Small packers of feed, tiles and bottled goods still stack cartons by hand, and tall stacks hurt backs. They buy through integrators, from our catalogue. They need a four-axis palletizing robot arm that takes cartons from a conveyor and sets them on pallets to either side, always level.

It works two shifts a day for ten years in a fenced cell, in a dusty hall at 0 to 40 °C with occasional drips. Worn drives may be renewed. If the power fails it must hold its load, and its travel must be physically limited (ISO 10218-1).

It mates with a concrete floor with M16 anchors, grippers to ISO 9409-1-63-4-M6, an 8 mm air hose, and our present cabinet. This has four 220 V servo drivers, for motors of up to 2.5 kW each.

We are a mid-sized machine builder with assembly, painting, machining and fabrication. Outside we have the usual foundries, forges, moulders, printing bureaus, rubber and sheet-metal firms, and dealers in drives and standard parts.

| Target | Value |
|---|---|
| Yearly volume | 100 |
| Payload with gripper | 20 kg |
| Working field of the tool face | 200 to 1,200 mm above the floor, at every radius from 1,200 to 1,850 mm |
| Swing about the base | at least 270° |
| Cycle: 160° out and back, four vertical moves of 400 mm, 1 s for gripping | 10 s at most |
| Repeatability | ±0.5 mm |
| Feet | on a 600 mm square foundation, flush with the floor |
| Mass | 350 kg at most, in one crane lift |
| Making cost without cabinet | €9,000 at most |

The designer's answer:

The payload alone tilts the base with 20 × 9.81 × 1.85 = 363 N m, and the arm's own weight will add more than that. The duty is harder. One cycle every 10 s, over 16 h, 250 days and ten years, is 14.4 million cycles, so the welds must stay below their fatigue limits, not just below yield.

**Keeping weight off the elbow**

The forearm's motor could sit at the elbow. Motor and reducer together weigh about 22 kg, and with the lower arm 70° forward they would hang 742 mm out and cost the shoulder 22 × 9.81 × 0.742 = 160 N m. I put both drives on the shoulder axis instead, one on each side. The near one turns the lower arm. The far one turns a 205 mm crank, whose rod pulls an equal tail on the forearm.

The load must stay level, and the cabinet has no fifth driver for a wrist motor. A chain or belt would do it, but would stretch and need tensioning in dust. I use two more parallelograms in series, joined by a V-shaped lever on the elbow axis. Its rear arm stands at 17°, so the angle between it and the lower arm runs from 43° to 143° and the rear rod never has less than 285 × sin 37° = 171 mm of leverage. The front rod is worse off: with the forearm at its highest it has only 56 mm. There, payload and wrist (29 kg, 176 mm ahead of the pivot, 50 N m) pull on it with 0.9 kN. In its Ø20 × 2 tube that is only 8 MPa, so I accept that.

The lower arm is 790 mm and the forearm 970, with the shoulder 252 ahead of the base axis. Stretched out, that gives 252 + 742 + 934 + 176 = 2,104 mm. The excess over 1,850 is needed for height, because the angle between lower arm and crank must stay between 38° and 142°.

**One motor for three axes**

The cost aim decides this: base, shoulder and forearm each have the same 2 kW servo with brake and absolute encoder, so there is one type to buy and stock for all three. Worm gears would be cheaper than cycloidal reducers, but their backlash grows with wear, and ±0.5 mm at this radius leaves little for it.

At the shoulder the motor gives 9.55 × 121 × 0.8 = 924 N m, and the reducer's rating limits that to 784. I estimate that weight and payload ask 550 N m of the lower arm's drive and 335 of the crank's. The motor's 3,000 rpm gives 149°/s, and I use 135 and 123.

At the base, tilt matters more than torque. I estimate 1,370 N m at rest and 2,830 when a lift coincides with a swing. The shoulder's reducer allows 2,156, so the base gets the next size, with 3,430.

The flange has a 400 W servo and a size 20 strain-wave unit with its own crossed-roller bearing.

At peak torque and the sharpest angle, the drive rod carries 1.96 / (0.205 × sin 38°) = 15.5 kN. Its two-row roller bearings are rated at 53 kN static. Its Ø20 pins, loaded 22 mm off their plates, bend with 15.5 × 22 / 0.785 = 434 MPa; their fatigue has to be worked out. The rod pulls 76 mm beside the crank's plane, so a sealed needle bearing between crank and lower arm steadies both.

**Plate, welded and then bored**

Castings would suit these shapes, but a hundred a year would have to pay for patterns for turret, arm, forearm and base, and each change would mean altering them. Laser-cut plate, tube and turned seats need only fixtures. Each steel weldment that carries a bearing or a reducer is stress-relieved, then bored, so that welding distortion doesn't reach the bearing seats.

The lower arm is a 120 × 120 × 5 tube in S355. The shoulder's peak of 1,960 N m puts 24 MPa in its plain section. The forearm is two folded 4 mm channels in S235, seamed on the middle plane: 86 wide, in a fork of 92. The turret has two 15 mm cheeks and 40 mm heads, which need the depth for the reducer seats and their threads. The wrist's body is aluminium, because each kilogram there costs the crank's drive 9.5 N m.

The whole tilting moment passes through the base floor, so it is 25 mm thick round the drive's seat; toward the shell it thins to 12. The feet stand on the diagonals to suit the square foundation. The anchors stand 416 by 297 mm apart, so an emergency stop with an estimated 4.3 kN m pulls one M16 anchor, in the worst direction, with 4.3 / 4 × √(1 / 0.208² + 1 / 0.149²) = 8.9 kN, before the robot's weight helps.

**Ends of travel**

Four polyurethane buffers on one cross bar stop lower arm and crank 2° past their limits. For the base swing, I estimate 740 J at the eased speed. That would take four of those 200 J buffers in a row, so each end has a crash damper behind a peg: 24 kN × 32 mm = 768 J, used once and then changed.

**Cables through 310°**

A hollow-shaft drive at the base would let the cables rise on the axis, but it would need either a hollow motor or a further gear from a motor at its side. The cables lie in a rolling loop round the drive instead, as loose cores in two greased spring sheaths. The fold's radius is about 60 mm, three sheath diameters but far more for each core. A covered hand hole in the pedestal lets them be laid and changed with the turret on. They end in a box behind the base, under gaskets. Air runs inside the signal trunk.

**Putting it together**

The pedestal comes first, then ring, dampers and box. The turret is lowered on, and the base drive goes in from above. The crank, with its rod already on, and the lower arm are joined on their needle bearing and lowered between the heads; the shoulder reducers slide in from outside. Forearm, lever, the two levelling rods and wrist follow. Shims at the elbow and the forearm's tail take up what welding leaves.

I estimate the centre of mass 205 mm ahead of the two lifting eyes on the drum's rim, so on these alone the robot would tip over. Two more eyes are screwed into the heads. They must come out again before the lower arm is lifted out.

**Against the brief**

- Payload, 20 kg: the drives carry it at rest at full reach. In motion the base bearing sees an estimated 3,220 of its 3,430 N m, and only because the controller eases the swing to 150°/s and 5 rad/s², and both arm drives to 4 rad/s², with the load far out. To be tested.
- Working field: met. At 1,850 mm the tool face covers 34 to 1,345 mm, and the full height is free from 1,057 mm outward.
- Swing: met, 310°, of which longer base dampers may take up to 40°.
- Cycle: two swings of 1.6 s, four vertical moves of about 0.7 s and 1 s of gripping make 7 s. To be tested.
- Repeatability: to be tested.
- Foundation: met, the feet span 476 mm. Box and plugs overhang the rear edge by 144 mm.
- Mass: comparison with a similar robot gives 255 kg, but adding up the parts gives about 294. Either is under 350; to be weighed. The four eyes are rated 400 kg each. The slings need a four-point spreader frame, to clear the rods.
- Ten years: not yet met. In the hardest cycle the crank's welds have an estimated stress range of up to 72 MPa, and the forearm's 60. By their shape, such welds have fatigue limits of about 50 to 74, so there may be no margin. Both need thicker plate there (the crank on its outer side, as the lower arm is only 3 mm away), worked out to keep the range under the limit with a safety factor; the forearm's extra weight falls on both arm drives and on the base bearing, which has only 210 N m to spare. The life of pivot pins, bearings and moving cables is also to be worked out. To be tested.
- Dust and drips: not yet met. The box is gasketed and the bearings are sealed. The cheeks have no windows above the drum's ledges, where dust and drips gather and would run in. But the drum is open on top and under the front plate. It needs sheet covers there, cut out round the base motor and the cables that rise beside it. Their shape has to be worked out together with the motor's cooling, which may suffer. The 4 mm gap above the stop ring needs a skirt. Motors and greases are still to be checked for 0 to 40 °C. To be tested.
- Safety: not yet met. All four motors have brakes, whose torque is to be checked: the lower arm's must hold 550 / 121 = 4.5 N m. The gripper must hold with its valves off. Base, lower arm and forearm have hard stops, but whether the arm's 200 J buffers suffice at full speed against the drives' push has to be worked out. The flange has none, and only the controller limits it; the assessment must say if that is enough. The base dampers cover the eased swing only, and that only with the motor off: at the full 175°/s with load far out, the energy would be about 1,000 J. Longer dampers must take this too, and with it the motor's push of up to 1,960 N m; the swing has 40° to spare for them. At 24 kN and 220 mm from the axis they would stop it in 1,000 / (5,280 − 1,960) = 0.30 rad, or 66 mm of stroke instead of 32. A straight damper of that length runs off the round ring, so ring and anvil have to be worked out with it. Assessment to ISO 10218-1 is to be done.
- Floor and air: the box has a fitting for the 8 mm hose, and the feet have Ø18 holes for M16. Whether the anchors hold 8.9 kN at 92 mm from the foundation's edge depends on anchor and concrete, and is to be worked out.
- Cabinet: its drivers suit three motors of 2 kW and one of 0.4. Whether they read these encoders, and whether it has 24 V for brakes and valves, is still to be checked.
- Tool: met, with four M6 on Ø63. The flange's rim is 112 across, to cover the seal above it, and a gripper that centres on the outside needs the standard's 80. So the face stands on a step of Ø80, 6 mm high. Grippers centre on this or in the Ø40 recess.
- Volume: met in the choice of processes, none of which needs a mould or pattern.
- Cost: not costed; parts and hours must be priced before release.

**Open points**

The model that follows doesn't have these yet:

- Holding up its release: base dampers, crank and forearm plate, drum covers and skirt.

design.py (build123d, millimetres) builds the pieces and their assembly, and ends with product, the parts list, where each made piece names the folder of its shop programs. Its other words: bodies: what moves as one, the first standing still; joins: how the copies of a body hold; joints: a tree, each at 0 in the pose drawn; stops: copies that meet at the end of a range; loops: pins that close a linkage; couples: gears, screws, belts and cables; cables: drawn only; order: each copy with the way it comes from, and how far; show: about six seconds of the product at work; stands: false if it is held, hung or bolted down; mounted: what a wall, door or bench holds; yearly: how many are made in a year; spec: the ratings, loads, sizes and flows of such a product; drives: what moves each axis; tools: tool points with their payload; unit: two parts of one bought reducer or screw. Part 1 of 4:

FILE: design.py
"""Four-axis palletizing robot, 20 kg, in welded plate.

J1 stands on the z axis and the arm works in the plane y = 0, pointing to -x.
Plates of the arm are drawn in their own xy plane and stood up by side().
"""
from functools import cache
from math import asin, atan2, cos, degrees, hypot, radians, sin, sqrt, tan
from types import SimpleNamespace as Sizes

from build123d import *


# ---------------------------------------------------------------- axes and links
SHOULDER = (-252, 580)                  # J2 and J3: ahead of J1, above the floor
ARM_LENGTH, ARM_LEAN = 790, 27.5        # lower arm, leaning back from upright
FORE_LENGTH, FORE_RISE = 970, 38        # wrist pivot, along and above the line of the tail
FORE_PITCH = 12.5
CRANK_LENGTH = 205                      # crank and forearm tail
LEVER_REAR, LEVER_REAR_ANGLE = 285, 17
LEVER_FRONT, LEVER_FRONT_ANGLE = 220, 138
J4_AHEAD, J4_BELOW = 176, 77            # underside of the wrist block, from the wrist pivot
J1_TRAVEL = 155
ARM_BACK, ARM_FORWARD = 30, 70          # J2, from upright
FORE_UP, FORE_DOWN = 25, 107            # J3, from level
OVERRUN = 2                             # degrees from a limit to its buffer
LINK_FOLDED, LINK_OPEN = 37, 143        # between lower arm and crank, where the link pads are met

SLIP = 0.04                             # off a spigot's diameter
TIGHT, DRIVEN = 0.03, 0.04              # interference of a pressed ball bearing, outer ring or bush; of a taper cup
SNUG, SHRUNK = 0.025, 0.06              # of the needle bearing's inner ring (0.03 to 0.06 of clearance stays); of the support stub
MILLED_PLAY = 0.1                       # more, where a pilot is circled with an end mill
PIN_PLAY = 0.02                         # off a pin's diameter
WELD_GAP = 0.1                          # a side, where one piece is set into another for welding
LEAD = 0.5                              # lead-in chamfer
SQUEEZE = 1                             # off the diameter of a sheath in its clamp
PITCH = {3: 0.5, 4: 0.7, 5: 0.8, 6: 1, 8: 1.25, 10: 1.5, 12: 1.75, 16: 2}
TAP_DRILL = {3: 2.5, 4: 3.3, 5: 4.2, 6: 5, 8: 6.8, 10: 8.5, 12: 10.2, 16: 14}
CLEAR = {3: 3.4, 4: 4.5, 5: 5.5, 6: 6.6, 8: 9, 10: 11, 12: 13.5, 16: 17.5}
SPOTFACE = {3: 6.5, 4: 8, 5: 10, 6: 11, 8: 15, 12: 20}
HEAD = {3: 5.5, 4: 7, 5: 8.5, 6: 10, 8: 13, 10: 16, 12: 18, 16: 24}     # ISO 4762


def polar(r, angle, at=(0, 0)):
    return at[0] + r * cos(radians(angle)), at[1] + r * sin(radians(angle))


def circle_of(pcd, count, start=0):
    return [polar(pcd / 2, start + 360 * k / count) for k in range(count)]


def corners(x, y, at=(0, 0)):
    return [(at[0] + i * x, at[1] + j * y) for i, j in ((1, 1), (-1, 1), (-1, -1), (1, -1))]


def slanted(along, across, angle, at=(0, 0)):
    return polar(across, angle + 90, polar(along, angle, at))


ARM_ANGLE = 90 - ARM_LEAN
ELBOW = polar(ARM_LENGTH, ARM_ANGLE, SHOULDER)
WRIST = slanted(-FORE_LENGTH, FORE_RISE, -FORE_PITCH, ELBOW)
CRANK_PIN = polar(CRANK_LENGTH, -FORE_PITCH, SHOULDER)
TAIL_PIN = polar(CRANK_LENGTH, -FORE_PITCH, ELBOW)
HORN_PIN = polar(LEVER_REAR, LEVER_REAR_ANGLE, SHOULDER)
REAR_PIN = polar(LEVER_REAR, LEVER_REAR_ANGLE, ELBOW)
FRONT_PIN = polar(LEVER_FRONT, LEVER_FRONT_ANGLE, ELBOW)
POST_PIN = polar(LEVER_FRONT, LEVER_FRONT_ANGLE, WRIST)
TOP_ROD_LENGTH = hypot(FORE_LENGTH, FORE_RISE)
TOP_ROD_ANGLE = degrees(atan2(FORE_RISE, -FORE_LENGTH)) - FORE_PITCH

# ---------------------------------------------------------------- base
DRUM_R, DRUM_WALL = 200, 6              # pedestal and turret drum
SHELL_H = 135
FLOOR_Z, FLOOR_T, FLOOR_HOLE = 1, 25, 186
FLOOR_HUB, FLOOR_RIM = 290, 12          # the floor is thinner toward the shell
FOOT_T, FOOT_W, FOOT_REACH, FOOT_CORNER = 15, 130, 298, 45
FOOT_ANGLES = (45, 135, 225, 315)
ANCHOR_R, ANCHOR_SPAN, ANCHOR_HOLE = 252, 84, 18        # an M16 anchor and a levelling screw in each foot
GUSSET_T, GUSSET_FOOT, GUSSET_TOP = 8, 72, 10
TOP_FLANGE_D, TOP_FLANGE_T, TOP_FLANGE_BORE = 464, 8, 394
RING_D, RING_BORE, RING_T, RING_PCD, RING_HOLES = 468, 394, 20, 440, 36
RING_Z = SHELL_H + TOP_FLANGE_T
RING_TOP = RING_Z + RING_T
RING_SINK = 7
PEG_ANGLES, PEG_D, PEG_H = (165, 195), 24, 30
# Each peg is the nose of a crash damper that lies behind it on the ring; one anvil, let into the ring, backs both
PEG_BACK, PEG_SCREW_SEAT = 1, -5.5      # from the peg's middle, toward the damper
DAMPER_D, DAMPER_LENGTH, DAMPER_Z, DAMPER_STUD, ANVIL = 24, 47, 13, (8, 8), 25
ANVIL_SINK = 15                         # into the ring's notch, whose foot stays free for the weld
RING_ANGLES = [a for a in range(5, 360, 360 // RING_HOLES) if abs(a - 180) > 10]
RING_SCREWS = [polar(RING_PCD / 2, a) for a in RING_ANGLES]
MARK, TICK = (24, 12, 6), (1.5, 0.5)    # J1 is zeroed by a tick on the drum's mark and one on the ring and its plate
ZERO_PLATE, ZERO_PLATE_R, SCRIBE = (24, 10, 2), 228.5, (0.2, 0.3)
DUCT_W, DUCT_H, DUCT_WALL, DUCT_CORNER, DUCT_Z, DUCT_X = 100, 60, 4, 6, 92, 180
DUCT_FLANGE, DUCT_FLANGE_T = (144, 76), 8
DUCT_SCREWS = corners(61, 26)
DUCT_WAY = (DUCT_W - 2 * DUCT_WALL, DUCT_H - 2 * DUCT_WALL, 4)
EARTH_SPOTS = [(61, 0), (-61, 0)]       # the earth screws go through the box into the pedestal
# J1's rolling loop: power, and signals with the air tube, as loose cores in two greased spring sheaths.
# Each has its lane in the duct, its radius in the loop, and its place under the junction block
TRUNK_D, TRUNKS = 20, [(10, 178, (160, 58)), (-14, 148, (152, 37))]
LOOP_CLAMP, LOOP_CLAMP_R, LOOP_CLAMP_ANGLE = (58, 27, 20), 163, 47      # wide, high, long; where it hangs under the deck
LOOP_INSERT = (7, 10)                   # of brass, M6
TRAY_R, TRAY_T, TRAY_ANGLES = 134, 2, (-80, 45)     # covers the duct and the side that the loop's fold never reaches
TRAY_LIP, TRAY_LIP_W = [(0, 0), (8, 0, 4), (22, -14)], 56       # turned down at both ends
HATCH_ANGLE, HATCH_HALF, HATCH_Z, HATCH_H, HATCH_CORNER = 68, 15, 78, 68, 15        # hand hole to the loop
HATCH_T, HATCH_LAP = 2, (4, 13)         # its cover, which laps by so many degrees and mm
HATCH_SCREWS = corners(8, 40, (HATCH_ANGLE, HATCH_Z))       # angle, height

BOX_X, BOX_LENGTH, BOX_W, BOX_Z, BOX_H, BOX_T, BOX_LIP = 220, 137, 200, 20, 140, 2.5, 18
BOX_FRONT_T, BOX_FRONT_H, BOX_FRAME_T, LID_T, BOX_COVER_T = 4, 104, 5, 3, 5
SILL_T, SILL_BACK = 3, 20               # carries the box's front wall round the ring
GASKET_T, GASKET_GAP, LID_WINDOW = 2, 1.6, (94, 160, 75)    # free; squeezed; length, width and middle of the opening
CLINCH_HOLE = 5.4                       # for the lid's M4 nuts
BOX_OPENING = (160, 100)
LID_SCREWS = corners(58, 89, (BOX_LENGTH / 2, 0))
COVER_SCREWS = corners(88, 58) + [(88, 0), (-88, 0)]
SOCKETS, SOCKET_HOLE, SOCKET_SCREWS = [(45, 18), (-45, 18)], 42, corners(19.85, 19.85)  # MIL-C-5015 shell 28
POWER_KEYS, SIGNAL_KEYS, KEY, KEY_R = (90, 210), (90, 320), (4, 4, 6), 17       # neither plug enters the other's socket
PLATE_STUD_AT, LID_STUD_AT, EARTH_STUD = (0, -20), (40, -60), (6, 16)       # clinched flush, for the earth leads
TOOTHED_WASHER = (6.4, 11, 0.7)
AIR_INLET = (110, 122)                  # on the near wall, from the box's front and floor
BOARD, BOARD_T, BOARD_AT, BOARD_LIFT = (80, 110), 1.6, (70, 0), 10
BOARD_SCREWS, STANDOFF_D = corners(35, 50), 4.2
BOARD_PLUGS, BOARD_PLUG_H = [(0, 45), (20, -45)], 7         # brakes; encoder backup
CELL_AT, CELL_PEGS, CELL_PEG_D = (-25, -20), [(2.75, 6), (49.25, -6)], 2.65       # Keystone 2460 holder, from its plus pin

# ---------------------------------------------------------------- the drive of J1, J2 and J3
# Heights run from the reducer's output face toward the motor. Cycloidal reducers, with their teeth left out
RV = Sizes(size="80E", rated=784, tilt=2156, ratio=121, output=160, pilot=190, flange=222, case_from=18, flange_from=55, flange_to=70, back=74,
           centre=28, case_pcd=204, case_bolts=16, pcd=125, bolts=6, bolt_seat=66, adapter=240, adapter_flange=16, sink=8)
# J1's is the next size, for its main bearings. Its motor rides on its case, so it has the full ratio.
BASE_RV = Sizes(**vars(RV) | dict(size="125", rated=1225, tilt=3430, ratio=102, pilot=186, flange=221, back=80, case_bolts=24, bolts=9,
                                  adapter=222, adapter_flange=20, sink=0))


def case_bolts(rv):
    return circle_of(rv.case_pcd, rv.case_bolts, 180 / rv.case_bolts)


def output_bolts(rv):
    return circle_of(rv.pcd, rv.bolts, 180 + 180 / rv.bolts)


CASE_BORE, CUP_BORE, OUTPUT_BORE = RV.pilot + MILLED_PLAY, BASE_RV.pilot + MILLED_PLAY, RV.output
FLOATING_BORE = RV.pilot + 0.6          # J3's case takes its centre from the support bearing before its bolts are tightened
SEAT_D, SEAT_T, SEAT_RIM, SEAT_POCKET, SEAT_WEB, SEAT_THREAD = 206, 27, 4, 102, 8, 17
CORD, SEAT_ORING, CASE_ORING, GLAND, GLAND_W = 2.5, 145, 175, 1.9, 3.4
GEAR_SEAL = (6.7, 11, 1)                # bonded washer under the input gear's screw
ADAPTER_HUB, ADAPTER_H = 180, 58
ADAPTER_ROOM, ADAPTER_ROOM_H, ADAPTER_WELL = 168, 24, 80
INPUT_SEAL, ADAPTER_WELL_Z = (40, 55, 8), 38
NIPPLE = polar(78, -15)                 # grease goes in at the adapter, through the reducer, and out at the seat
DRAIN, DRAIN_CORE, DRAIN_DEPTH, DRAIN_Z = 10, 9, 12, -12    # M10x1
DRAIN_PIPE, DRAIN_PLUG, DRAIN_HOLE = 113, 8, 12     # J1's outlet leaves by the side that the cable loop leaves free
NOTCH = 3                               # of a zero mark on a rim
MOTOR_Z = RV.flange_to + ADAPTER_H
PINION_D, PINION_FROM, GEAR_HUB_FROM, GEAR_TO = 26, 50, 76, 120
BIG = Sizes(frame=130, flange=14, pilot=110, pilot_h=5, pcd=145, bolt=8, stator=140, body=200, cover=104,
            length=235, shaft=22, shaft_length=50, key=(6, 32), end_screw=6, rotor=66,
            power_at=125, signal_at=218, socket=24, cover_screws=corners(56, 30))
SMALL = Sizes(frame=80, flange=8, pilot=70, pilot_h=3, pcd=90, bolt=6, stator=68, body=98, cover=70,
              length=130, shaft=19, shaft_length=35, key=(6, 22), end_screw=5, rotor=42,
              power_at=56, signal_at=None, socket=18, cover_screws=[])
SOCKET_H = 14
J1_FACE = FLOOR_Z + FLOOR_T + SEAT_T
SHOULDER_FACE = 110

# ---------------------------------------------------------------- turret
DRUM_Z, DECK_T = RING_TOP + 4, 15
TOE_Z, LEDGE_Z, RIM_Z = 262, 288, 362
CHEEK_Y, CHEEK_T = 155, 15
CHEEK_OUT = CHEEK_Y + CHEEK_T
REAR_X, REAR_T, REAR_W = 178, 8, 140
BLOCK_SCREW_Z, BLOCK_SCREW_YS = 278, (-55, 0, 55)
CUP_ROOM, CUP_WALL, CUP_FOOT = 224, 15, 18
CUP_D = CUP_ROOM + 2 * CUP_WALL
# The trunks rise through a closed slot, so that the deck's welds run right round
CABLE_SLOT = [(132, 22, 8), (160, 20, 12), (173, 62, 30), (139, 128, 6), (98, 94, 6), (124, 60, 30)]
HEAD_Y, HEAD_T, HEAD_HALF, HEAD_TOP, HEAD_CORNER = 138, 40, 122, 130, 20
HEAD_JOINT, HEAD_REAR, HEAD_FRONT = -53, 38, 215        # the ways that its slanted edges face
TOE_X, HEEL_X, NECK = -173, 82, (-6, 502)
HORN_R = 44
FOOT_WINDOW, FOOT_WINDOW_AT = (110, 74, 25), (8, 236)       # lightens the cheek inside the drum
CHEEK_HOLE, CHEEK_HOLE_AT = 32, (-218, 418)
FRONT_PLATE, FRONT_PLATE_T, FRONT_PLATE_FROM, FRONT_PLATE_INSET = 120, 3, 16, 4
BAR_W, BAR_T, BAR_R, BAR_ANGLE = 40, 30, 165, -60       # cross bar with the buffers
BUFFER_D, BUFFER_H, BUFFER_STUD = 50, 30, 10
BUFFER_FACE = BAR_T / 2 + BUFFER_H
CONDUIT_CLAMP, CONDUIT_CLAMP_SCREWS = (56, 30, 30), [(-20, 0), (20, 0)]      # on the cross bar: wide, high, long
POINTER, POINTER_R = (12, 22, 6), 98    # J2's zero, on the near head
# Four swivel eyes stand round the centre of mass: two on lugs at the drum's rim, two on the heads. The robot is hoisted by all four,
# in the pose as drawn and with its brakes on, under a four-point spreader frame that keeps the slings off the rods.
LUG, EYE_X, EYE_Z = 30, 88, 366
FRONT_EYE_AT = (-90, 100)               # on each head's inner face, from the shoulder
EYE_THREAD, EYE_SHANK, EYE_TAPPED = 10, 15, 18
ZERO_BLOCK, ZERO_BLOCK_AT = (35, 30, 65), (-48, 474)
DOG, DOG_RIB_T, DOG_RIB_H, DOG_RIB_FOOT = (42, 40, 32), 10, 44, 30
JUNCTION, JUNCTION_Z = (56, 136, 78), 238
DECK_EARTH_AT = (130, -80)

# ---------------------------------------------------------------- lower arm and crank
TUBE, TUBE_WALL, TUBE_CORNER, TUBE_AHEAD, TUBE_FROM = 120, 5, 10, 22, 50
EAR_PLATE, EAR_T, EAR_R, EAR_REACH = 15, 14, 70, 110    # faced after welding
EAR_Y = TUBE / 2 - EAR_T
TUBE_TO = ARM_LENGTH - EAR_REACH
TUBE_NOTCH, TUBE_SLOT, TUBE_SLOT_AT = (35, 90, 10), (56, 28), 520
DIAPHRAGM_T, DIAPHRAGM_AT, DIAPHRAGM_HOLE = 6, 632, 56
BARREL_D, BARREL_WALL, BARREL_END_T, BARREL_HOLE = 194, 6, 7, 36
SEAT_BACK = SHOULDER_FACE - SEAT_T
BARREL_LENGTH = SEAT_BACK + TUBE / 2 - BARREL_END_T
BARREL_HOLE_Y, BARREL_HOLE_ANGLE = 15, 14       # the leads' way into the tube
BARREL_SLOT_W, BARREL_SLOT_R, BARREL_SLOT_ANGLE, BARREL_SLOT_FLOOR = 44, 14, 174, 35    # the barrel turns past the standing conduit
ARM_CONDUIT, CONDUIT_REACH = 25, 90     # its mouth lies inside the barrel, so far from the middle of its clamp
ARM_LEADS = [(11, 7, 14), (8, -3.5, -1), (5, -10, -12)]      # J4, air and valves: diameter, y in the arm, y in the forearm's clamp
SUPPORT = (50, 72, 23)                  # NA 4910, sealed: free along its axis, where the reducers fix arm and crank
STOP_LUG_T, STOP_REACH = 20, 180
STOP_LUG_Y = STOP_LUG_T / 2 - SEAT_BACK     # against the reducer seat, which backs the barrel's wall
STOP_TIP, STOP_HEEL = 28, 66            # depth of a lug's tip; angle round the hub to its blunt heel
STOP_FLARE = 130                        # inside the buffer, the faces of lugs and horn flare out to their hubs
LINK_STOP_T, PAD, PAD_PLATE, PAD_SCREWS = 25, (60, 24, 20), 4, [(-18, 0), (18, 0)]      # between arm and crank
PAD_FOLDED_R, PAD_OPEN_R = 145, 152
CRANK_T, CRANK_END = 20, 36
CRANK_DISC = 60                         # its hub, welded to the reducer seat with the roots of arm and horn
CRANK_HORN_BACK, CRANK_HORN_NECK, CRANK_HORN_HEEL = 152, 120, 110   # the edge that meets the link pad: its angle, its inner end, the angle of its root
CRANK_HORN_TOE = 206                    # the angle of the horn's root on the buffer's side
CRANK_Y = SEAT_BACK - CRANK_T
STUB_D, STUB_SPIGOT, STUB_WELL = 56, 44, 36
SUPPORT_SPIGOT, SUPPORT_BORE, SUPPORT_SHOULDER, SUPPORT_BOSS = 56, 26, 65, 90

# ---------------------------------------------------------------- forearm: x toward the tail, y up
FORE_W, FORE_T, FORE_BEND = 86, 4, 4
FORE_ROUND = FORE_T + FORE_BEND
FORE_INSIDE = FORE_W / 2 - FORE_T
ELBOW_BOSS_D, ELBOW_BOSS_BORE = 88, 60
NOSE_D, NOSE_W, NOSE_DEPTH, NOSE_BACK = 72, 52, 76, 40
NOSE_SHANK, NOSE_SHANK_H, NOSE_CLEAR = (52, 72), 58, 50     # its shank between the webs; their radius round the wrist's ears
TOP_EDGE = ((15, 106), (NOSE_BACK - FORE_LENGTH, FORE_RISE + NOSE_DEPTH / 2))
BOTTOM_EDGE = ((NOSE_BACK - FORE_LENGTH, FORE_RISE - NOSE_DEPTH / 2), (-ELBOW_BOSS_D / 2, -15))      # runs on behind the ears to the boss
FORE_END = 132
NAPE = [(FORE_END, 53), (56, 73, 30), (18, 102)]
BELLY = [(10, -58), (FORE_END, -42)]
WEB_TIP = (-36, -41)                    # under the boss the web ends here, clear of the bottom flange in the flat
WINDOW, WINDOW_XS, WINDOW_Y = (66, 30, 5), (-238, -488, -738), 40
UNDER_SLOT, UNDER_SLOT_XS = (95, 30, 8), (-362, -610)
EXIT_X, EXIT_SLOT, EXIT_LINER = -872, (76, 32), 6       # J4's cable slides in it, and its plug passes it
ENTRY, GUARD = (38, 42, 4), (14, 8, 34)     # the leads' notch in the bottom flange, and the guard on its edge
LEAD_CLAMP, LEAD_CLAMP_AT = (12, 24, 58), (-170, WINDOW_Y)
INSERT = (5, 6)                         # of brass, M4, in the clamp's foot
BELLY_NOTCH, END_PLATE_NOTCH = (32, 38, 4), (44, 19)        # the drive rod lies in them when the arms are folded
VALVE_AT, VALVE_SCREWS = (-228, 6), [(-14, 4), (14, 4)]
FAR_VALVE_AT = (-255, 4)                # 27 further forward, clear of the top rod's eye
VALVE_PORTS, FAR_VALVE_PORTS = (-38, -23, -8, 8, 23, 38), (-38, -12, 14, 40)    # the near block's outer two are its valves' inlets
VALVE_FEEDS, FEED_Y, FEED_Z, FEED_DROPS = (-3, 12), 26, 28, (47, 64)            # the distributor's two outlets, and their tubes
TAIL_T, TAIL_END, TAIL_TOP, TAIL_BOTTOM = 20, 252, 54, -36
TAIL_Y = FORE_INSIDE - TAIL_T
ROD_SHIM, ROD_SHIM_SEAT = (20.5, 36, 1.5), 40       # picked so that the drive rod hangs true between its pins

# ---------------------------------------------------------------- elbow and lever
TAPER, TAPER_Y, ELBOW_SEAL = (40, 68, 19), 16, (50, 68, 7)      # 32008
SHIM = (40.1, 50, 0.5)                  # DIN 988, picked on the bench to preload the taper bearings
FORK_SHIM = 1                           # picked to fill what is left under the near journal's flange
JOURNAL_PILOT, JOURNAL_SCREWS = 60, circle_of(92, 12)
CAP_T, CAP_WELL, CAP_WELL_DEPTH = 15, 28, 28
FAR_FLANGE_D, FAR_FLANGE_T = 110, 12
LEVER_BEARING, LEVER_STUB_Y = (35, 62, 14), 80      # 6007
LEVER_HUB_D, LEVER_CAP_SCREWS, LEVER_CAP_T = 84, circle_of(73, 6), 9
LEVER_WASHER = (43, 6)
LEVER_T, LEVER_Y, LEVER_RING, LEVER_ROOT, LEVER_TIP, LEVER_EYE = 15, 92, 54, 36, 21, 26

# ---------------------------------------------------------------- rods and their pivots
LAND = 4                                # shoulder and cap spigot in a bearing eye
LARGE = Sizes(bearing=(20, 42, 30), count=1, ring=27, eye=66, gap=3, plate=20, thread=16, washer=(17, 30, 3), tail=26,
              screw=4, screws=circle_of(54, 6, 30), cap=7, neck=(77, 44), shoulder=36)      # SL04 5004, two rows of rollers
LIGHT = Sizes(bearing=(15, 28, 7), count=2, ring=19.2, eye=48, gap=6, plate=15, thread=12, washer=(13, 24, 2.5), tail=20,
              screw=3, screws=circle_of(38, 4, 45), cap=7, neck=(38, 28), shoulder=24)      # 6902
SPACER_PLAY, SPACER_STEP = 0.4, 0.5     # a spacer is centred by the bore round it, and touches the inner ring only
ROD_SECTION, ROD_WALL, ROD_CORNER = (35, 25), 3, 4
BENT_ROD_W, BENT_ROD_OFFSET, BENT_ROD_KNEE, BENT_ROD_Y, BENT_ROD_END = 40, 92, 153, 115, 26
TOP_ROD_D, TOP_ROD_WALL = 20, 2
VENT = 3                                # lets the air out of a rod while it is welded

# ---------------------------------------------------------------- wrist
BLOCK_W, BLOCK_REAR, BLOCK_H, BLOCK_CORNER = 116, 80, 62, 26
WRIST_T, WRIST_EAR, POST_R, POST_FOOT = 15, 42, 22, (-30, 18)
# The post is dowelled and screwed into a rebate once the block's seats are cut
POST_LAP, REBATE, POST_SCREW_XS, POST_DOWEL_XS, POST_DOWEL, POST_THREAD = 28, 29, (18, 46), (-2, 66), (8, 24), 17
WRIST_Y = FORE_W / 2 - WRIST_T          # the ears lie flush with the forearm's sides
NOSE_BEARING = (20, 42, 16)             # 3004, two rows of balls
NOSE_BEARING_Y = NOSE_W / 2 - NOSE_BEARING[2]
WRIST_BORE, WRIST_BUSH_FLANGE = 25, 32
# Strain-wave unit, size 20; heights from the underside of the block
WAVE = Sizes(flange=93, flange_from=2, flange_to=18, pilot=72, pilot_to=22, housing_to=-20, output=54, face=-24,
             screws=circle_of(82, 8, 22.5), output_screws=circle_of(28, 6), centre=16, generator=47, hub=32, hub_to=50)
BLOCK_RECESS, BLOCK_BORE = 98, 50
SLEEVE_D, SLEEVE_H, SLEEVE_PLATE, SLEEVE_T, SLEEVE_ROOM, SLEEVE_FLOOR = 104, 35, 116, 8, 92, -24
SLEEVE_SCREWS = corners(45, 45)
FLANGE_SEAL = (75, 90, 8)
# Tool face: ISO 9409-1-63-4-M6.
FLANGE_D, FLANGE_T, FLANGE_H, FLANGE_RECESS, FLANGE_RECESS_DEPTH, FLANGE_PCD = 112, 10, 22, 40, 12, 63
FLANGE_STEP = (80, 6)                   # diameter and height; grippers centre on it or in the recess
TOOL_THREAD, TOOL_PIN = 12, 8           # depths; the holes are blind, under the seal's hub
DOWEL, DOWEL_AT = (4, 10), polar(23, 30)    # clocks the flange on the reducer


# ================================================================ drawing aids
def outline(points):
    """A plate's outline through (x, y) or (x, y, corner radius)."""
    with BuildSketch() as sketch:
        with BuildLine():
            Polyline([p[:2] for p in points], close=True)
        make_face()
        for x, y, r in (p for p in points if len(p) == 3):
            fillet(sketch.vertices().sort_by_distance((x, y, 0))[0], r)
    return facing_up(sketch.sketch)


def facing_up(sketch):
    return Sketch([face if face.normal_at().Z > 0 else -face for face in sketch.faces()])


def belt(pulleys):
    """An outline drawn taut, anticlockwise, round circles (x, y, r); r = 0 is a corner."""
    runs = []
    for (x0, y0, r0), (x1, y1, r1) in zip(pulleys, pulleys[1:] + pulleys[:1]):
        way = degrees(atan2(y1 - y0, x1 - x0) - asin((r1 - r0) / hypot(x1 - x0, y1 - y0)))
        runs.append((polar(r0, way - 90, (x0, y0)), polar(r1, way - 90, (x1, y1)), way))
    with BuildSketch() as sketch:
        with BuildLine():
            for k, (start, end, way) in enumerate(runs):
                if pulleys[k][2]:
                    TangentArc(runs[k - 1][1], start, tangent=polar(1, runs[k - 1][2]))
                Line(start, end)
        make_face()
    return facing_up(sketch.sketch)


def section(points):
    """Half section of a turned piece through (diameter, z) or (diameter, z, chamfer)."""
    at = [Vector(p[0] / 2, p[1]) for p in points]
    line = []
    for k, p in enumerate(points):
        if len(p) == 3:
            line += [at[k] + (at[j % len(at)] - at[k]).normalized() * p[2] for j in (k - 1, k + 1)]
        else:
            line.append(at[k])
    return Plane.XZ * outline([(p.X, p.Y) for p in line])


def turns_of(line):
    """Heading of each leg of a folded strip, and the turn at each bend (left is positive)."""
    ways = [degrees(atan2(b[1] - a[1], b[0] - a[0])) for a, b in zip(line, line[1:])]
    return ways, [(b - a + 180) % 360 - 180 for a, b in zip(ways, ways[1:])]


def folded(line, t):
    """Edge view of a folded strip: the sheet lies left of the line; a bend is (x, y, inside radius)."""
    ways, turns = turns_of(line)
    under, over = [line[0]], [polar(t, ways[0] + 90, line[0])]
    for (x, y, r), way, turn in zip(line[1:-1], ways, turns):
        under.append((x, y, r + t * (turn > 0)))
        over.append((*polar(t / cos(radians(turn / 2)), way + 90 + turn / 2, (x, y)), r + t * (turn < 0)))
    return outline(under + [line[-1], polar(t, ways[-1] + 90, line[-1])] + over[::-1])


def holes(spots, d, z0, z1):
    with Locations(*[(x, y, (z0 + z1) / 2) for x, y in spots]):
        Cylinder(d / 2, abs(z1 - z0), mode=Mode.SUBTRACT)


def blind_threads(spots, d, z0, z1):
    """Tapped from z0 to z1, and drilled three pitches deeper."""
    holes(spots, d, z0, z1)
    holes(spots, TAP_DRILL[d], z0, z1 + 3 * PITCH[d] * (1 if z1 > z0 else -1))


def blind_reamed(at, d, z0, z1):
    """Reamed from z0 to z1, and drilled a little deeper."""
    holes([at], d, z0, z1)
    holes([at], d - 0.2, z0, z1 + (1.5 if z1 > z0 else -1.5))


def tick(start, end, z0, z1):
    """An engraved zero line."""
    with BuildSketch(Plane.XY.offset(z0), mode=Mode.PRIVATE) as line:
        SlotCenterPoint((Vector(start) + Vector(end)) / 2, end, TICK[0])
    add(extrude(line.sketch, z1 - z0, mode=Mode.PRIVATE), mode=Mode.SUBTRACT)


def sunk_holes(spots, d, z0, z1, sink):
    """Clearance holes from z0 to z1, counterbored at z1."""
    holes(spots, CLEAR[d], z0, z1)
    holes(spots, SPOTFACE[d], z1 - sink, z1)


def bore(d, z0, z1, at=(0, 0)):
    """A fitted bore with its lead-in at z1."""
    back = LEAD if z0 > z1 else -LEAD
    with Locations(at):
        add(revolve(section([(0, z0), (d, z0), (d, z1 + back), (d + 2 * LEAD, z1), (0, z1)]), Axis.Z, mode=Mode.PRIVATE),
            mode=Mode.SUBTRACT)


def turned(points):
    with BuildPart() as piece:
        revolve(section(points), Axis.Z)
    return piece.part


def wall_sector(start, end, z0, z1, inside=DRUM_R - DRUM_WALL, outside=DRUM_R):
    """Part of a rolled wall, between two angles."""
    return Rot(0, 0, start) * section([(2 * inside, z0), (2 * outside, z0), (2 * outside, z1), (2 * inside, z1)]), Axis.Z, end - start


def radial(angle, z, r=DRUM_R):
    """A plane on the pedestal's wall, facing outward."""
    return Plane((*polar(r, angle), z), x_dir=polar(1, angle + 90), z_dir=polar(1, angle))


def saddle(width, high, long, d, lanes):
    """A cable clamp that is screwed up against z = 0. Its slots are narrower and shallower than the sheaths in them."""
    grip = d - SQUEEZE
    with BuildPart() as clamp:
        with BuildSketch(Plane.XZ):
            add(outline([(-width / 2, 0), (-width / 2, -high, 3), (width / 2, -high, 3), (width / 2, 0)]))
            with Locations(*[(x, 0) for x in lanes]):
                SlotOverall(2 * grip, grip, rotation=90, mode=Mode.SUBTRACT)
        extrude(amount=long / 2, both=True)
    return clamp.part


# ================================================================ base
DRUM_INSIDE = DRUM_R - DRUM_WALL
DUCT_HALF_ANGLE = degrees(asin((DUCT_W / 2 + WELD_GAP) / DRUM_INSIDE))
DUCT_WINDOW = (DUCT_Z - DUCT_H / 2 - WELD_GAP, DUCT_Z + DUCT_H / 2 + WELD_GAP)


def hatch_opening():
    with BuildPart() as opening:
        revolve(*wall_sector(HATCH_ANGLE - HATCH_HALF, HATCH_ANGLE + HATCH_HALF, HATCH_Z - HATCH_H / 2, HATCH_Z + HATCH_H / 2, DRUM_INSIDE - 1, DRUM_R + 1))
        fillet(opening.edges().sort_by(SortBy.LENGTH)[:4], HATCH_CORNER)
    return opening.part


def make_pedestal_shell():
    with BuildPart() as shell:
        with BuildSketch():
            Circle(DRUM_R)
            Circle(DRUM_INSIDE, mode=Mode.SUBTRACT)
        extrude(amount=SHELL_H)
        revolve(*wall_sector(-DUCT_HALF_ANGLE, DUCT_HALF_ANGLE, *DUCT_WINDOW), mode=Mode.SUBTRACT)
        with BuildSketch(Plane.XZ):     # for J1's grease outlet
            with Locations((0, J1_FACE + DRAIN_Z)):
                Circle(DRAIN_HOLE / 2)
        extrude(amount=DRUM_R, mode=Mode.SUBTRACT)
        add(hatch_opening(), mode=Mode.SUBTRACT)
        with Locations(*[radial(*at) for at in HATCH_SCREWS]):
            holes([(0, 0)], 5, -DRUM_WALL - 1, 1)
    return shell.part


COVER_HALF, COVER_H = HATCH_HALF + HATCH_LAP[0], HATCH_H + 2 * HATCH_LAP[1]
COVER_Z = HATCH_Z - COVER_H / 2


def make_hatch_cover():
    with BuildPart() as cover:
        revolve(*wall_sector(HATCH_ANGLE - COVER_HALF, HATCH_ANGLE + COVER_HALF, 0, COVER_H, DRUM_R, DRUM_R + HATCH_T))
        with Locations(*[radial(angle, z - COVER_Z) for angle, z in HATCH_SCREWS]):
            holes([(0, 0)], CLEAR[5], -1, HATCH_T + 1)
    return cover.part


def tray_plan():
    start, end = TRAY_ANGLES
    with BuildSketch() as plan:
        Circle(TOP_FLANGE_BORE / 2 - WELD_GAP)
        Circle(TRAY_R, mode=Mode.SUBTRACT)
        add(outline([(0, 0)] + [polar(RING_D, a) for a in (start, (start + end) / 2, end)]), mode=Mode.INTERSECT)
    return plan.sketch


# Each lip's root: the corner where it begins, and the way that it points.
TRAY_ENDS = [(polar(TRAY_R + TRAY_LIP_W, TRAY_ANGLES[0]), TRAY_ANGLES[0] - 90), (polar(TRAY_R, TRAY_ANGLES[1]), TRAY_ANGLES[1] + 90)]


def make_loop_tray():
    """Lies on the shell's rim, between the loop's runs. The upper runs glide on it in grease, clear of the duct and the incoming runs."""
    with BuildPart() as tray:
        extrude(tray_plan(), TRAY_T)
        for at, way in TRAY_ENDS:
            extrude(Plane(at, x_dir=polar(1, way), z_dir=polar(1, way - 90)) * folded(TRAY_LIP, TRAY_T), TRAY_LIP_W)
    return tray.part


def make_base_floor():
    """Carries the robot's overturning moment, 1370 N m at rest, with about 25 MPa at the seat's weld and at its step."""
    with BuildPart() as floor:
        with BuildSketch():
            Circle(DRUM_INSIDE - WELD_GAP)
            Circle(FLOOR_HOLE / 2, mode=Mode.SUBTRACT)
        extrude(amount=FLOOR_T)
        with BuildSketch():
            Circle(DRUM_R)
            Circle(FLOOR_HUB / 2, mode=Mode.SUBTRACT)
        extrude(amount=FLOOR_T - FLOOR_RIM, mode=Mode.SUBTRACT)
    return floor.part


def make_foot():
    half = FOOT_W / 2
    with BuildPart() as foot:
        with BuildSketch():
            add(outline([(DRUM_R / 2, -half), (FOOT_REACH, -half, FOOT_CORNER), (FOOT_REACH, half, FOOT_CORNER), (DRUM_R / 2, half)]))
            Circle(DRUM_R, mode=Mode.SUBTRACT)
        extrude(amount=FOOT_T)
        holes([(ANCHOR_R, -ANCHOR_SPAN / 2)], ANCHOR_HOLE, 0, FOOT_T)
        holes([(ANCHOR_R, ANCHOR_SPAN / 2)], 16, 0, FOOT_T)
    return foot.part


def make_gusset():
    height = SHELL_H - FOOT_T
    with BuildPart() as gusset:
        extrude(outline([(0, 0), (GUSSET_FOOT, 0), (GUSSET_FOOT, 4), (GUSSET_TOP, height), (0, height)]), GUSSET_T)
    return gusset.part


def make_top_flange():
    with BuildPart() as flange:
        with BuildSketch():
            Circle(TOP_FLANGE_D / 2)
            Circle(TOP_FLANGE_BORE / 2, mode=Mode.SUBTRACT)
        extrude(amount=TOP_FLANGE_T)
        holes(RING_SCREWS, 6, 0, TOP_FLANGE_T)
    return flange.part


def make_stop_ring():
    with BuildPart() as ring:
        with BuildSketch():
            Circle(RING_D / 2)
            Circle(RING_BORE / 2, mode=Mode.SUBTRACT)
            add(ANVIL_PLACE * anvil_outline(WELD_GAP), mode=Mode.SUBTRACT)
        extrude(amount=RING_T)
        sunk_holes(RING_SCREWS, 6, 0, RING_T, RING_SINK)
        with Locations((0, -(RING_D + RING_BORE) / 4, RING_T)):
            Box(TICK[0], RING_D - RING_BORE, 2 * TICK[1], mode=Mode.SUBTRACT)
    return ring.part


def make_stop_peg():
    """Stands on the ring and is screwed to its damper, which lies toward +x. The dog pushes it along the ring."""
    with BuildPart() as peg:
        Cylinder(PEG_D / 2, PEG_H, align=(Align.CENTER, Align.CENTER, Align.MIN))
        split(bisect_by=Plane.YZ.offset(PEG_BACK), keep=Keep.BOTTOM)
        with Locations(Plane((0, 0, DAMPER_Z), z_dir=(-1, 0, 0))):
            sunk_holes([(0, 0)], 5, -PEG_BACK, PEG_D / 2, PEG_D / 2 + PEG_SCREW_SEAT)
    return peg.part


ANVIL_MITRE = 180 - PEG_ANGLES[0]
ANVIL_X, ANVIL_HALF = slanted(RING_PCD / 2, PEG_BACK + DAMPER_LENGTH, PEG_ANGLES[0])
ANVIL_FACES = [Plane((s * ANVIL_HALF, 0, DAMPER_Z), z_dir=polar(1, way)) for s, way in ((1, -ANVIL_MITRE), (-1, 180 + ANVIL_MITRE))]
ANVIL_THREAD = DAMPER_STUD[1] + 2
ANVIL_PLACE = Pos(ANVIL_X, 0) * Rot(0, 0, 90)


def anvil_outline(gap=0):
    """x runs along the ring and y outward; each end is square to its damper."""
    half = ANVIL / 2 + gap
    flare = half * tan(radians(ANVIL_MITRE))
    return outline([(i * (ANVIL_HALF + gap + j * flare), j * half) for i, j in corners(1, 1)])


def make_stop_anvil():
    """Stands in a notch of the ring, whose walls take the blow. It is welded from above and below, and dressed flush under the dampers."""
    with BuildPart() as anvil:
        with BuildSketch(Plane.XY.offset(-ANVIL_SINK)):
            add(anvil_outline())
        extrude(amount=ANVIL_SINK + ANVIL)
        with Locations(*ANVIL_FACES):
            blind_threads([(0, 0)], DAMPER_STUD[0], 0, -ANVIL_THREAD)
    return anvil.part


def marked_block(length, width, height, line=TICK):
    with BuildPart() as mark:
        with BuildSketch():
            Rectangle(length, width)
        extrude(amount=height)
        with Locations((0, 0, height)):
            Box(line[0], width, 2 * line[1], mode=Mode.SUBTRACT)
    return mark.part


def make_zero_mark():
    return marked_block(*MARK)


def make_zero_plate():
    return marked_block(*ZERO_PLATE, SCRIBE)


def make_zero_pointer():
    return marked_block(*POINTER)


def make_duct():
    with BuildPart() as duct:
        with BuildSketch():
            RectangleRounded(DUCT_W, DUCT_H, DUCT_CORNER)
            RectangleRounded(DUCT_W - 2 * DUCT_WALL, DUCT_H - 2 * DUCT_WALL, DUCT_CORNER - DUCT_WALL, mode=Mode.SUBTRACT)
        extrude(amount=BOX_X - DUCT_FLANGE_T - DUCT_X)
    return duct.part


def make_duct_flange():
    with BuildPart() as flange:
        with BuildSketch():
            RectangleRounded(*DUCT_FLANGE, 6)
            RectangleRounded(*DUCT_WAY, mode=Mode.SUBTRACT)
        extrude(amount=DUCT_FLANGE_T)
        holes(DUCT_SCREWS + EARTH_SPOTS, 6, 0, DUCT_FLANGE_T)
    return flange.part


BOX_FOLD = [(BOX_LIP - BOX_W / 2, BOX_H), (-BOX_W / 2, BOX_H, BOX_T), (-BOX_W / 2, 0, BOX_T),
            (BOX_W / 2, 0, BOX_T), (BOX_W / 2, BOX_H, BOX_T), (BOX_W / 2 - BOX_LIP, BOX_H)]
BOX_INSIDE = (BOX_W - 2 * BOX_T - WELD_GAP, BOX_H - 2 * BOX_T - WELD_GAP)
STANDOFFS = [(BOARD_AT[0] + x, BOARD_AT[1] + y) for x, y in BOARD_SCREWS]
AIR_THREAD = 10


def make_box_body():
    with BuildPart() as body:
        extrude(Plane.YZ * folded(BOX_FOLD, BOX_T), BOX_LENGTH)
        holes(LID_SCREWS, CLINCH_HOLE, BOX_H - BOX_T, BOX_H)
        holes(STANDOFFS, STANDOFF_D, 0, BOX_T)
        with BuildSketch(Plane.XZ.offset(BOX_W / 2)):
            with Locations(AIR_INLET):
                Circle(CLEAR[AIR_THREAD] / 2)
        extrude(amount=-BOX_T, mode=Mode.SUBTRACT)
    return body.part


def make_box_front():
    low, half = BOX_Z + (BOX_H - BOX_INSIDE[1]) / 2 - DUCT_Z, BOX_INSIDE[0] / 2
    with BuildPart() as front:
        with BuildSketch():
            add(outline([(-half, low, 3), (half, low, 3), (half, low + BOX_FRONT_H), (-half, low + BOX_FRONT_H)]))
            RectangleRounded(*DUCT_WAY, mode=Mode.SUBTRACT)
        extrude(amount=BOX_FRONT_T)
        holes(DUCT_SCREWS + EARTH_SPOTS, CLEAR[6], 0, BOX_FRONT_T)
    return front.part


SILL_Z = (BOX_H - BOX_INSIDE[1]) / 2 + BOX_FRONT_H
SILL = [(0, 0), (SILL_BACK, 0, SILL_T), (SILL_BACK, BOX_H - SILL_Z)]
BETWEEN_LIPS = BOX_W - 2 * BOX_LIP - 2 * WELD_GAP
LIP_W, LIP_DROP = (BOX_INSIDE[0] - BETWEEN_LIPS) / 2, BOX_T + WELD_GAP
LIP_NOTCH = [(-1, -1), (LIP_W, -1), (LIP_W, LIP_DROP), (2, LIP_DROP), (-1, LIP_DROP + 3)]     # from the wall, and from the top


def make_box_sill():
    """Runs back under the top flange and up to the lid; what drips off the ring runs out in front."""
    width, top = BOX_INSIDE[0], SILL[2][1]
    with BuildPart() as sill:
        extrude(Plane.XZ * folded(SILL, SILL_T), width)
        for wall, inward in ((0, -1), (-width, 1)):
            extrude(Plane.YZ * outline([(wall + inward * u, top - v) for u, v in LIP_NOTCH]), SILL_BACK, mode=Mode.SUBTRACT)
    return sill.part


def make_box_frame():
    with BuildPart() as frame:
        with BuildSketch():
            RectangleRounded(*BOX_INSIDE, 3)
            Rectangle(BETWEEN_LIPS, BOX_H / 2, align=(Align.CENTER, Align.MIN))
            RectangleRounded(*BOX_OPENING, 6, mode=Mode.SUBTRACT)
        extrude(amount=BOX_FRAME_T)
        holes(COVER_SCREWS, 4, 0, BOX_FRAME_T)
    return frame.part


def lid_outline():
    with BuildSketch() as plan:
        with Locations((BOX_LENGTH / 2, 0)):
            RectangleRounded(BOX_LENGTH, BOX_W, 2)
        with Locations((-BOX_X, 0)):
            Circle(RING_D / 2 + 1, mode=Mode.SUBTRACT)
    return plan.sketch


def make_box_lid():
    with BuildPart() as lid:
        extrude(lid_outline(), LID_T)
        holes(LID_SCREWS, CLEAR[4], 0, LID_T)
        holes([LID_STUD_AT], EARTH_STUD[0], 0, LID_T)
    return lid.part


def make_lid_gasket():
    length, width, middle = LID_WINDOW
    with BuildPart() as gasket:
        with BuildSketch():
            add(lid_outline())
            with Locations((middle, 0)):
                RectangleRounded(length, width, 6, mode=Mode.SUBTRACT)
        extrude(amount=GASKET_T)
        holes(LID_SCREWS, CLEAR[4], 0, GASKET_T)
    return gasket.part


def make_plate_gasket():
    with BuildPart() as gasket:
        with BuildSketch():
            RectangleRounded(BOX_W, BOX_H, 5)
            RectangleRounded(*BOX_OPENING, 6, mode=Mode.SUBTRACT)
        extrude(amount=GASKET_T)
        holes(COVER_SCREWS, CLEAR[4], 0, GASKET_T)
    return gasket.part


SOCKET_SPOTS = [(x + u, y + v) for x, y in SOCKETS for u, v in SOCKET_SCREWS]

def make_connector_plate():
    with BuildPart() as plate:
        with BuildSketch():
            RectangleRounded(BOX_W, BOX_H, 5)
        extrude(amount=BOX_COVER_T)
        holes(SOCKETS, SOCKET_HOLE, 0, BOX_COVER_T)
        holes(SOCKET_SPOTS, 4, 0, BOX_COVER_T)
        holes(COVER_SCREWS, CLEAR[4], 0, BOX_COVER_T)
        holes([PLATE_STUD_AT], EARTH_STUD[0], 0, BOX_COVER_T)
    return plate.part


def make_brake_board():
    with BuildPart() as board:
        with BuildSketch():
            Rectangle(*BOARD)
        extrude(amount=BOARD_T)
        holes(BOARD_SCREWS, 3.2, 0, BOARD_T)
        with Locations(CELL_AT):
            holes(CELL_PEGS, CELL_PEG_D, 0, BOARD_T)
    return board.part


# ================================================================ drive pieces of J1, J2 and J3
SEAT_NOTCH = ((NOTCH - SEAT_D / 2, 0), (-2 - SEAT_D / 2, 0))


def seat_section(face=0):
    return [(0, -SEAT_T), (SEAT_D, -SEAT_T, LEAD), (SEAT_D, SEAT_RIM, 1), (OUTPUT_BORE, SEAT_RIM, LEAD), (OUTPUT_BORE, face),
            (SEAT_POCKET, face), (SEAT_POCKET, SEAT_WEB - SEAT_T), (0, SEAT_WEB - SEAT_T)]


def reducer_seat(rv):
    """Takes the reducer's output in a pilot. The threads are blind and lie inside the O-ring, so no grease passes the bolts.
    Spent grease gathers in the middle and leaves by the side."""
    with BuildPart() as seat:
        revolve(section(seat_section()), Axis.Z)
        with BuildSketch():
            Circle((SEAT_ORING + CORD + GLAND_W) / 2)
            Circle((SEAT_ORING + CORD - GLAND_W) / 2, mode=Mode.SUBTRACT)
        extrude(amount=-GLAND, mode=Mode.SUBTRACT)
        blind_threads(output_bolts(rv), 12, 0, -SEAT_THREAD)
        for d, depth in ((DRAIN_CORE, SEAT_D / 2), (DRAIN, DRAIN_DEPTH)):
            with BuildSketch(Plane.YZ.offset(-SEAT_D / 2)):
                with Locations((0, DRAIN_Z)):
                    Circle(d / 2)
            extrude(amount=depth, mode=Mode.SUBTRACT)
    return seat.part


def make_base_seat():
    return reducer_seat(BASE_RV)


def make_reducer_seat():
    """The notch in the rim is J2's zero."""
    with BuildPart() as seat:
        add(reducer_seat(RV))
        tick(*SEAT_NOTCH, SEAT_RIM - NOTCH, SEAT_RIM)
    return seat.part


def motor_adapter(rv):
    """The seal goes in from the grease's side, which presses it onto its shoulder."""
    recess, gland = rv.back - rv.flange_to + 0.2, CASE_ORING + 2 * CORD
    seal_to = ADAPTER_ROOM_H + INPUT_SEAL[2]
    with BuildPart() as adapter:
        revolve(section([
            (rv.pilot, 0, LEAD), (rv.adapter, 0, LEAD), (rv.adapter, rv.adapter_flange, 1.5), (ADAPTER_HUB, rv.adapter_flange),
            (ADAPTER_HUB, ADAPTER_H, 2), (BIG.pilot, ADAPTER_H, LEAD), (BIG.pilot, ADAPTER_H - BIG.pilot_h - 1),
            (ADAPTER_WELL, ADAPTER_H - BIG.pilot_h - 1), (ADAPTER_WELL, ADAPTER_WELL_Z), (INPUT_SEAL[0] + 4, ADAPTER_WELL_Z),
            (INPUT_SEAL[0] + 4, seal_to), (INPUT_SEAL[1], seal_to), (INPUT_SEAL[1], ADAPTER_ROOM_H, LEAD),
            (ADAPTER_ROOM, ADAPTER_ROOM_H), (ADAPTER_ROOM, recess + GLAND - 0.2), (gland, recess + GLAND - 0.2), (gland, recess),
            (rv.pilot, recess)]), Axis.Z)
        holes(case_bolts(rv), CLEAR[8], 0, rv.adapter_flange)
        if rv.sink:
            holes(case_bolts(rv), SPOTFACE[8], rv.adapter_flange - rv.sink, rv.adapter_flange)
        blind_threads(circle_of(BIG.pcd, 4, 45), BIG.bolt, ADAPTER_H, ADAPTER_H - 20)
        holes([NIPPLE], 6, ADAPTER_H - 10, ADAPTER_H)
        holes([NIPPLE], TAP_DRILL[6], ADAPTER_ROOM_H, ADAPTER_H)
    return adapter.part


def make_base_adapter():
    return motor_adapter(BASE_RV)


def make_motor_adapter():
    return motor_adapter(RV)


# ================================================================ turret
DRUM_END = degrees(asin(REAR_W / 2 / DRUM_INSIDE))
DRUM_STEP = degrees(asin(CHEEK_OUT / DRUM_R))
DRUM_DIP = 180 - degrees(asin((CHEEK_OUT + WELD_GAP) / DRUM_INSIDE))
DRUM_TOP = [(DRUM_END, DRUM_STEP, RIM_Z), (DRUM_STEP, DRUM_DIP, LEDGE_Z), (DRUM_DIP, 360 - DRUM_DIP, TOE_Z),
            (360 - DRUM_DIP, 360 - DRUM_STEP, LEDGE_Z), (360 - DRUM_STEP, 360 - DRUM_END, RIM_Z)]


def make_drum():
    with BuildPart() as drum:
        for start, end, top in DRUM_TOP:
            revolve(*wall_sector(start, end, 0, top - DRUM_Z))
    return drum.part


def make_deck():
    with BuildPart() as deck:
        with BuildSketch():
            Circle(DRUM_INSIDE - WELD_GAP)
            with Locations((REAR_X, 0)):
                Rectangle(DRUM_R, 2 * DRUM_R, align=(Align.MIN, Align.CENTER), mode=Mode.SUBTRACT)
            Circle(CUP_D / 2 + WELD_GAP, mode=Mode.SUBTRACT)
            add(outline(CABLE_SLOT), mode=Mode.SUBTRACT)
        extrude(amount=DECK_T)
        holes([polar(LOOP_CLAMP_R, LOOP_CLAMP_ANGLE)], CLEAR[6], 0, DECK_T)
        holes([DECK_EARTH_AT], 6, 0, DECK_T)
    return deck.part


def make_loop_clamp():
    """A twin clamp, drawn up by one screw from above. The loop's pull ends here, and the trunks pass the deck at rest."""
    high = LOOP_CLAMP[1]
    with BuildPart() as clamp:
        add(saddle(*LOOP_CLAMP, TRUNK_D, [r - LOOP_CLAMP_R for _, r, _ in TRUNKS]))
        holes([(0, 0)], CLEAR[6], -high, 0)
        holes([(0, 0)], LOOP_INSERT[0], -high, LOOP_INSERT[1] - high)
    return clamp.part


def make_conduit_clamp():
    with BuildPart() as clamp:
        add(saddle(*CONDUIT_CLAMP, ARM_CONDUIT, [0]))
        holes(CONDUIT_CLAMP_SCREWS, CLEAR[5], -CONDUIT_CLAMP[1], 0)
    return clamp.part


HEAD_FROM = HEAD_Y - SHOULDER_FACE      # where a shoulder head begins, from the reducer's output face
CUP_WAIST = BASE_RV.flange_from - 2


def make_drive_cup():
    """The overturning moment at rest gives 28 MPa in its weld to the deck; the hardest pick cycle stays under that weld's fatigue limit."""
    seat, top = BASE_RV.flange_from, DRUM_Z + DECK_T - J1_FACE
    with BuildPart() as cup:
        revolve(section([(CUP_BORE, seat - CUP_FOOT, LEAD), (CUP_ROOM, seat - CUP_FOOT), (CUP_D, CUP_WAIST), (CUP_D, top, LEAD),
                         (CUP_ROOM, top, 1), (CUP_ROOM, seat), (CUP_BORE, seat, LEAD)]), Axis.Z)
        holes(case_bolts(BASE_RV), 8, seat - CUP_FOOT, seat)
    return cup.part


def meeting(way_a, far_a, way_b, far_b):
    """Where two edges of a shoulder head meet; each faces its way, so far from the axis."""
    turn = radians(way_b - way_a)
    return slanted(far_a, (far_b - far_a * cos(turn)) / sin(turn), way_a)


HEAD_EDGES = [(HEAD_JOINT, HEAD_HALF), (HEAD_REAR, HEAD_HALF), (90, HEAD_TOP), (180, HEAD_HALF), (HEAD_FRONT, HEAD_HALF)]
HEAD_CORNERS = [meeting(*a, *b) for a, b in zip(HEAD_EDGES, HEAD_EDGES[1:] + HEAD_EDGES[:1])]
HEAD_HEEL, HEAD_CROWN, _, _, HEAD_CHIN = [(SHOULDER[0] + x, SHOULDER[1] + y) for x, y in HEAD_CORNERS]
HEAD_SINK = RV.flange_from - HEAD_FROM


def head_outline():
    heel, crown, brow, cheek, chin = HEAD_CORNERS
    return outline([heel, crown, (*brow, HEAD_CORNER), (*cheek, HEAD_CORNER), chin])


def shoulder_head(pilot):
    """Both heads' seats are cut from one datum after welding. The reducer's flange stands 2 proud, so that the adapter clamps it
    wherever the welding has left the head's face."""
    with BuildPart() as head:
        extrude(head_outline(), HEAD_T)
        bore(RV.flange + 1, HEAD_SINK, HEAD_T)
        bore(pilot, 0, HEAD_SINK)
        holes(case_bolts(RV), 8, 0, HEAD_SINK)
        blind_threads([FRONT_EYE_AT], EYE_THREAD, 0, EYE_TAPPED)
    return head.part


def make_near_head():
    return shoulder_head(CASE_BORE)


def make_far_head():
    with BuildPart() as head:
        add(shoulder_head(FLOATING_BORE))
        mirror(about=Plane.XZ, mode=Mode.REPLACE)
    return head.part


CHEEK_FOOT = sqrt(DRUM_INSIDE ** 2 - CHEEK_OUT ** 2) - WELD_GAP
CHEEK_END = polar(DRUM_INSIDE, DRUM_STEP)[0] - WELD_GAP
CHEEK_BASE = [HEAD_CHIN, (TOE_X, TOE_Z), (-CHEEK_FOOT, TOE_Z), (-CHEEK_FOOT, DRUM_Z + DECK_T), (CHEEK_FOOT, DRUM_Z + DECK_T),
              (CHEEK_FOOT, LEDGE_Z), (CHEEK_END, LEDGE_Z), (CHEEK_END, RIM_Z), (HEEL_X, RIM_Z)]


def cheek_openings():
    with BuildSketch() as openings:
        with Locations(FOOT_WINDOW_AT):
            RectangleRounded(*FOOT_WINDOW)
        with Locations(CHEEK_HOLE_AT):
            Circle(CHEEK_HOLE / 2)
    return openings.sketch


def make_near_cheek():
    with BuildPart() as cheek:
        extrude(outline(CHEEK_BASE + [HEAD_HEEL]), CHEEK_T)
        extrude(cheek_openings(), CHEEK_T, mode=Mode.SUBTRACT)
    return cheek.part


def make_far_cheek():
    """With the horn that anchors the bent rod."""
    rim = [(*p, 0) for p in CHEEK_BASE + [NECK]] + [(*HORN_PIN, HORN_R), (HEAD_CROWN[0] + 20, HEAD_CROWN[1], 0), (*HEAD_CROWN, 0), (*HEAD_HEEL, 0)]
    with BuildPart() as cheek:
        extrude(belt(rim), CHEEK_T)
        extrude(cheek_openings(), CHEEK_T, mode=Mode.SUBTRACT)
        holes([HORN_PIN], LARGE.eye + 2 * WELD_GAP, 0, CHEEK_T)
    return cheek.part


def make_ledge():
    with BuildPart() as ledge:
        with BuildSketch():
            Circle(DRUM_INSIDE - WELD_GAP)
            with Locations((0, CHEEK_OUT)):
                Rectangle(2 * CHEEK_FOOT - 8, DRUM_R, align=(Align.CENTER, Align.MIN), mode=Mode.INTERSECT)
        extrude(amount=DRUM_WALL)
    return ledge.part


def make_rear_plate():
    with BuildPart() as plate:
        with BuildSketch():
            Rectangle(REAR_W - WELD_GAP, RIM_Z - DRUM_Z, align=(Align.CENTER, Align.MIN))
        extrude(amount=REAR_T)
        holes([(y, BLOCK_SCREW_Z - DRUM_Z) for y in BLOCK_SCREW_YS], CLEAR[6], 0, REAR_T)
    return plate.part


def make_front_plate():
    with BuildPart() as plate:
        with BuildSketch():
            Rectangle(FRONT_PLATE, 2 * CHEEK_Y, align=(Align.MIN, Align.CENTER))
        extrude(amount=FRONT_PLATE_T)
    return plate.part


BUFFER_YS = (STOP_LUG_Y, CRANK_Y + CRANK_T / 2)


def make_cross_bar():
    with BuildPart() as bar:
        Box(2 * CHEEK_Y, BAR_W, BAR_T)
        holes([(y, 0) for y in BUFFER_YS], BUFFER_STUD, -BAR_T / 2, BAR_T / 2)
        holes([(BARREL_HOLE_Y + x, y) for x, y in CONDUIT_CLAMP_SCREWS], 5, -BAR_T / 2, BAR_T / 2)
    return bar.part


def make_eye_lug():
    with BuildPart() as lug:
        Box(LUG, LUG, LUG, align=(Align.CENTER, Align.CENTER, Align.MAX))
        holes([(0, 0)], EYE_THREAD, -LUG, 0)
    return lug.part


ZERO_BLOCK_TICK = polar(CRANK_LENGTH + CRANK_END, -FORE_UP, SHOULDER)[1] - ZERO_BLOCK_AT[1]


def make_zero_block():
    """J3's zero: with the forearm at its highest, the notch in the crank's tip lines up with the tick."""
    with BuildPart() as block:
        Box(*ZERO_BLOCK, align=(Align.CENTER, Align.CENTER, Align.MIN))
        with Locations((ZERO_BLOCK[0] / 2, ZERO_BLOCK_TICK, ZERO_BLOCK[2] / 2)):
            Box(2 * TICK[1], TICK[0], ZERO_BLOCK[2], mode=Mode.SUBTRACT)
    return block.part


def make_stop_dog():
    with BuildPart() as dog:
        Box(*DOG, align=(Align.MIN, Align.CENTER, Align.MIN))
    return dog.part


def make_dog_rib():
    with BuildPart() as rib:
        extrude(outline([(0, 0), (DOG_RIB_FOOT, 0), (DOG_RIB_FOOT, 4), (4, DOG_RIB_H), (0, DOG_RIB_H)]), DOG_RIB_T)
    return rib.part


# ================================================================ lower arm and crank
BARREL_HOLE_Z = SEAT_BACK + BARREL_HOLE_Y


def make_arm_barrel():
    """z runs from the reducer seat to the far end."""
    with BuildPart() as barrel:
        with BuildSketch():
            Circle(BARREL_D / 2)
            Circle(BARREL_D / 2 - BARREL_WALL, mode=Mode.SUBTRACT)
        extrude(amount=BARREL_LENGTH)
        with BuildSketch(radial(-BARREL_HOLE_ANGLE, BARREL_HOLE_Z, 0)):
            Circle(BARREL_HOLE / 2)
        extrude(amount=BARREL_D, mode=Mode.SUBTRACT)
        with BuildSketch(radial(-BARREL_SLOT_ANGLE - 90, BARREL_HOLE_Z, 0)):
            with Locations((BARREL_SLOT_FLOOR, 0)):
                RectangleRounded(BARREL_D, BARREL_SLOT_W, BARREL_SLOT_R, align=(Align.MIN, Align.CENTER))
        extrude(amount=BARREL_D, both=True, mode=Mode.SUBTRACT)
    return barrel.part
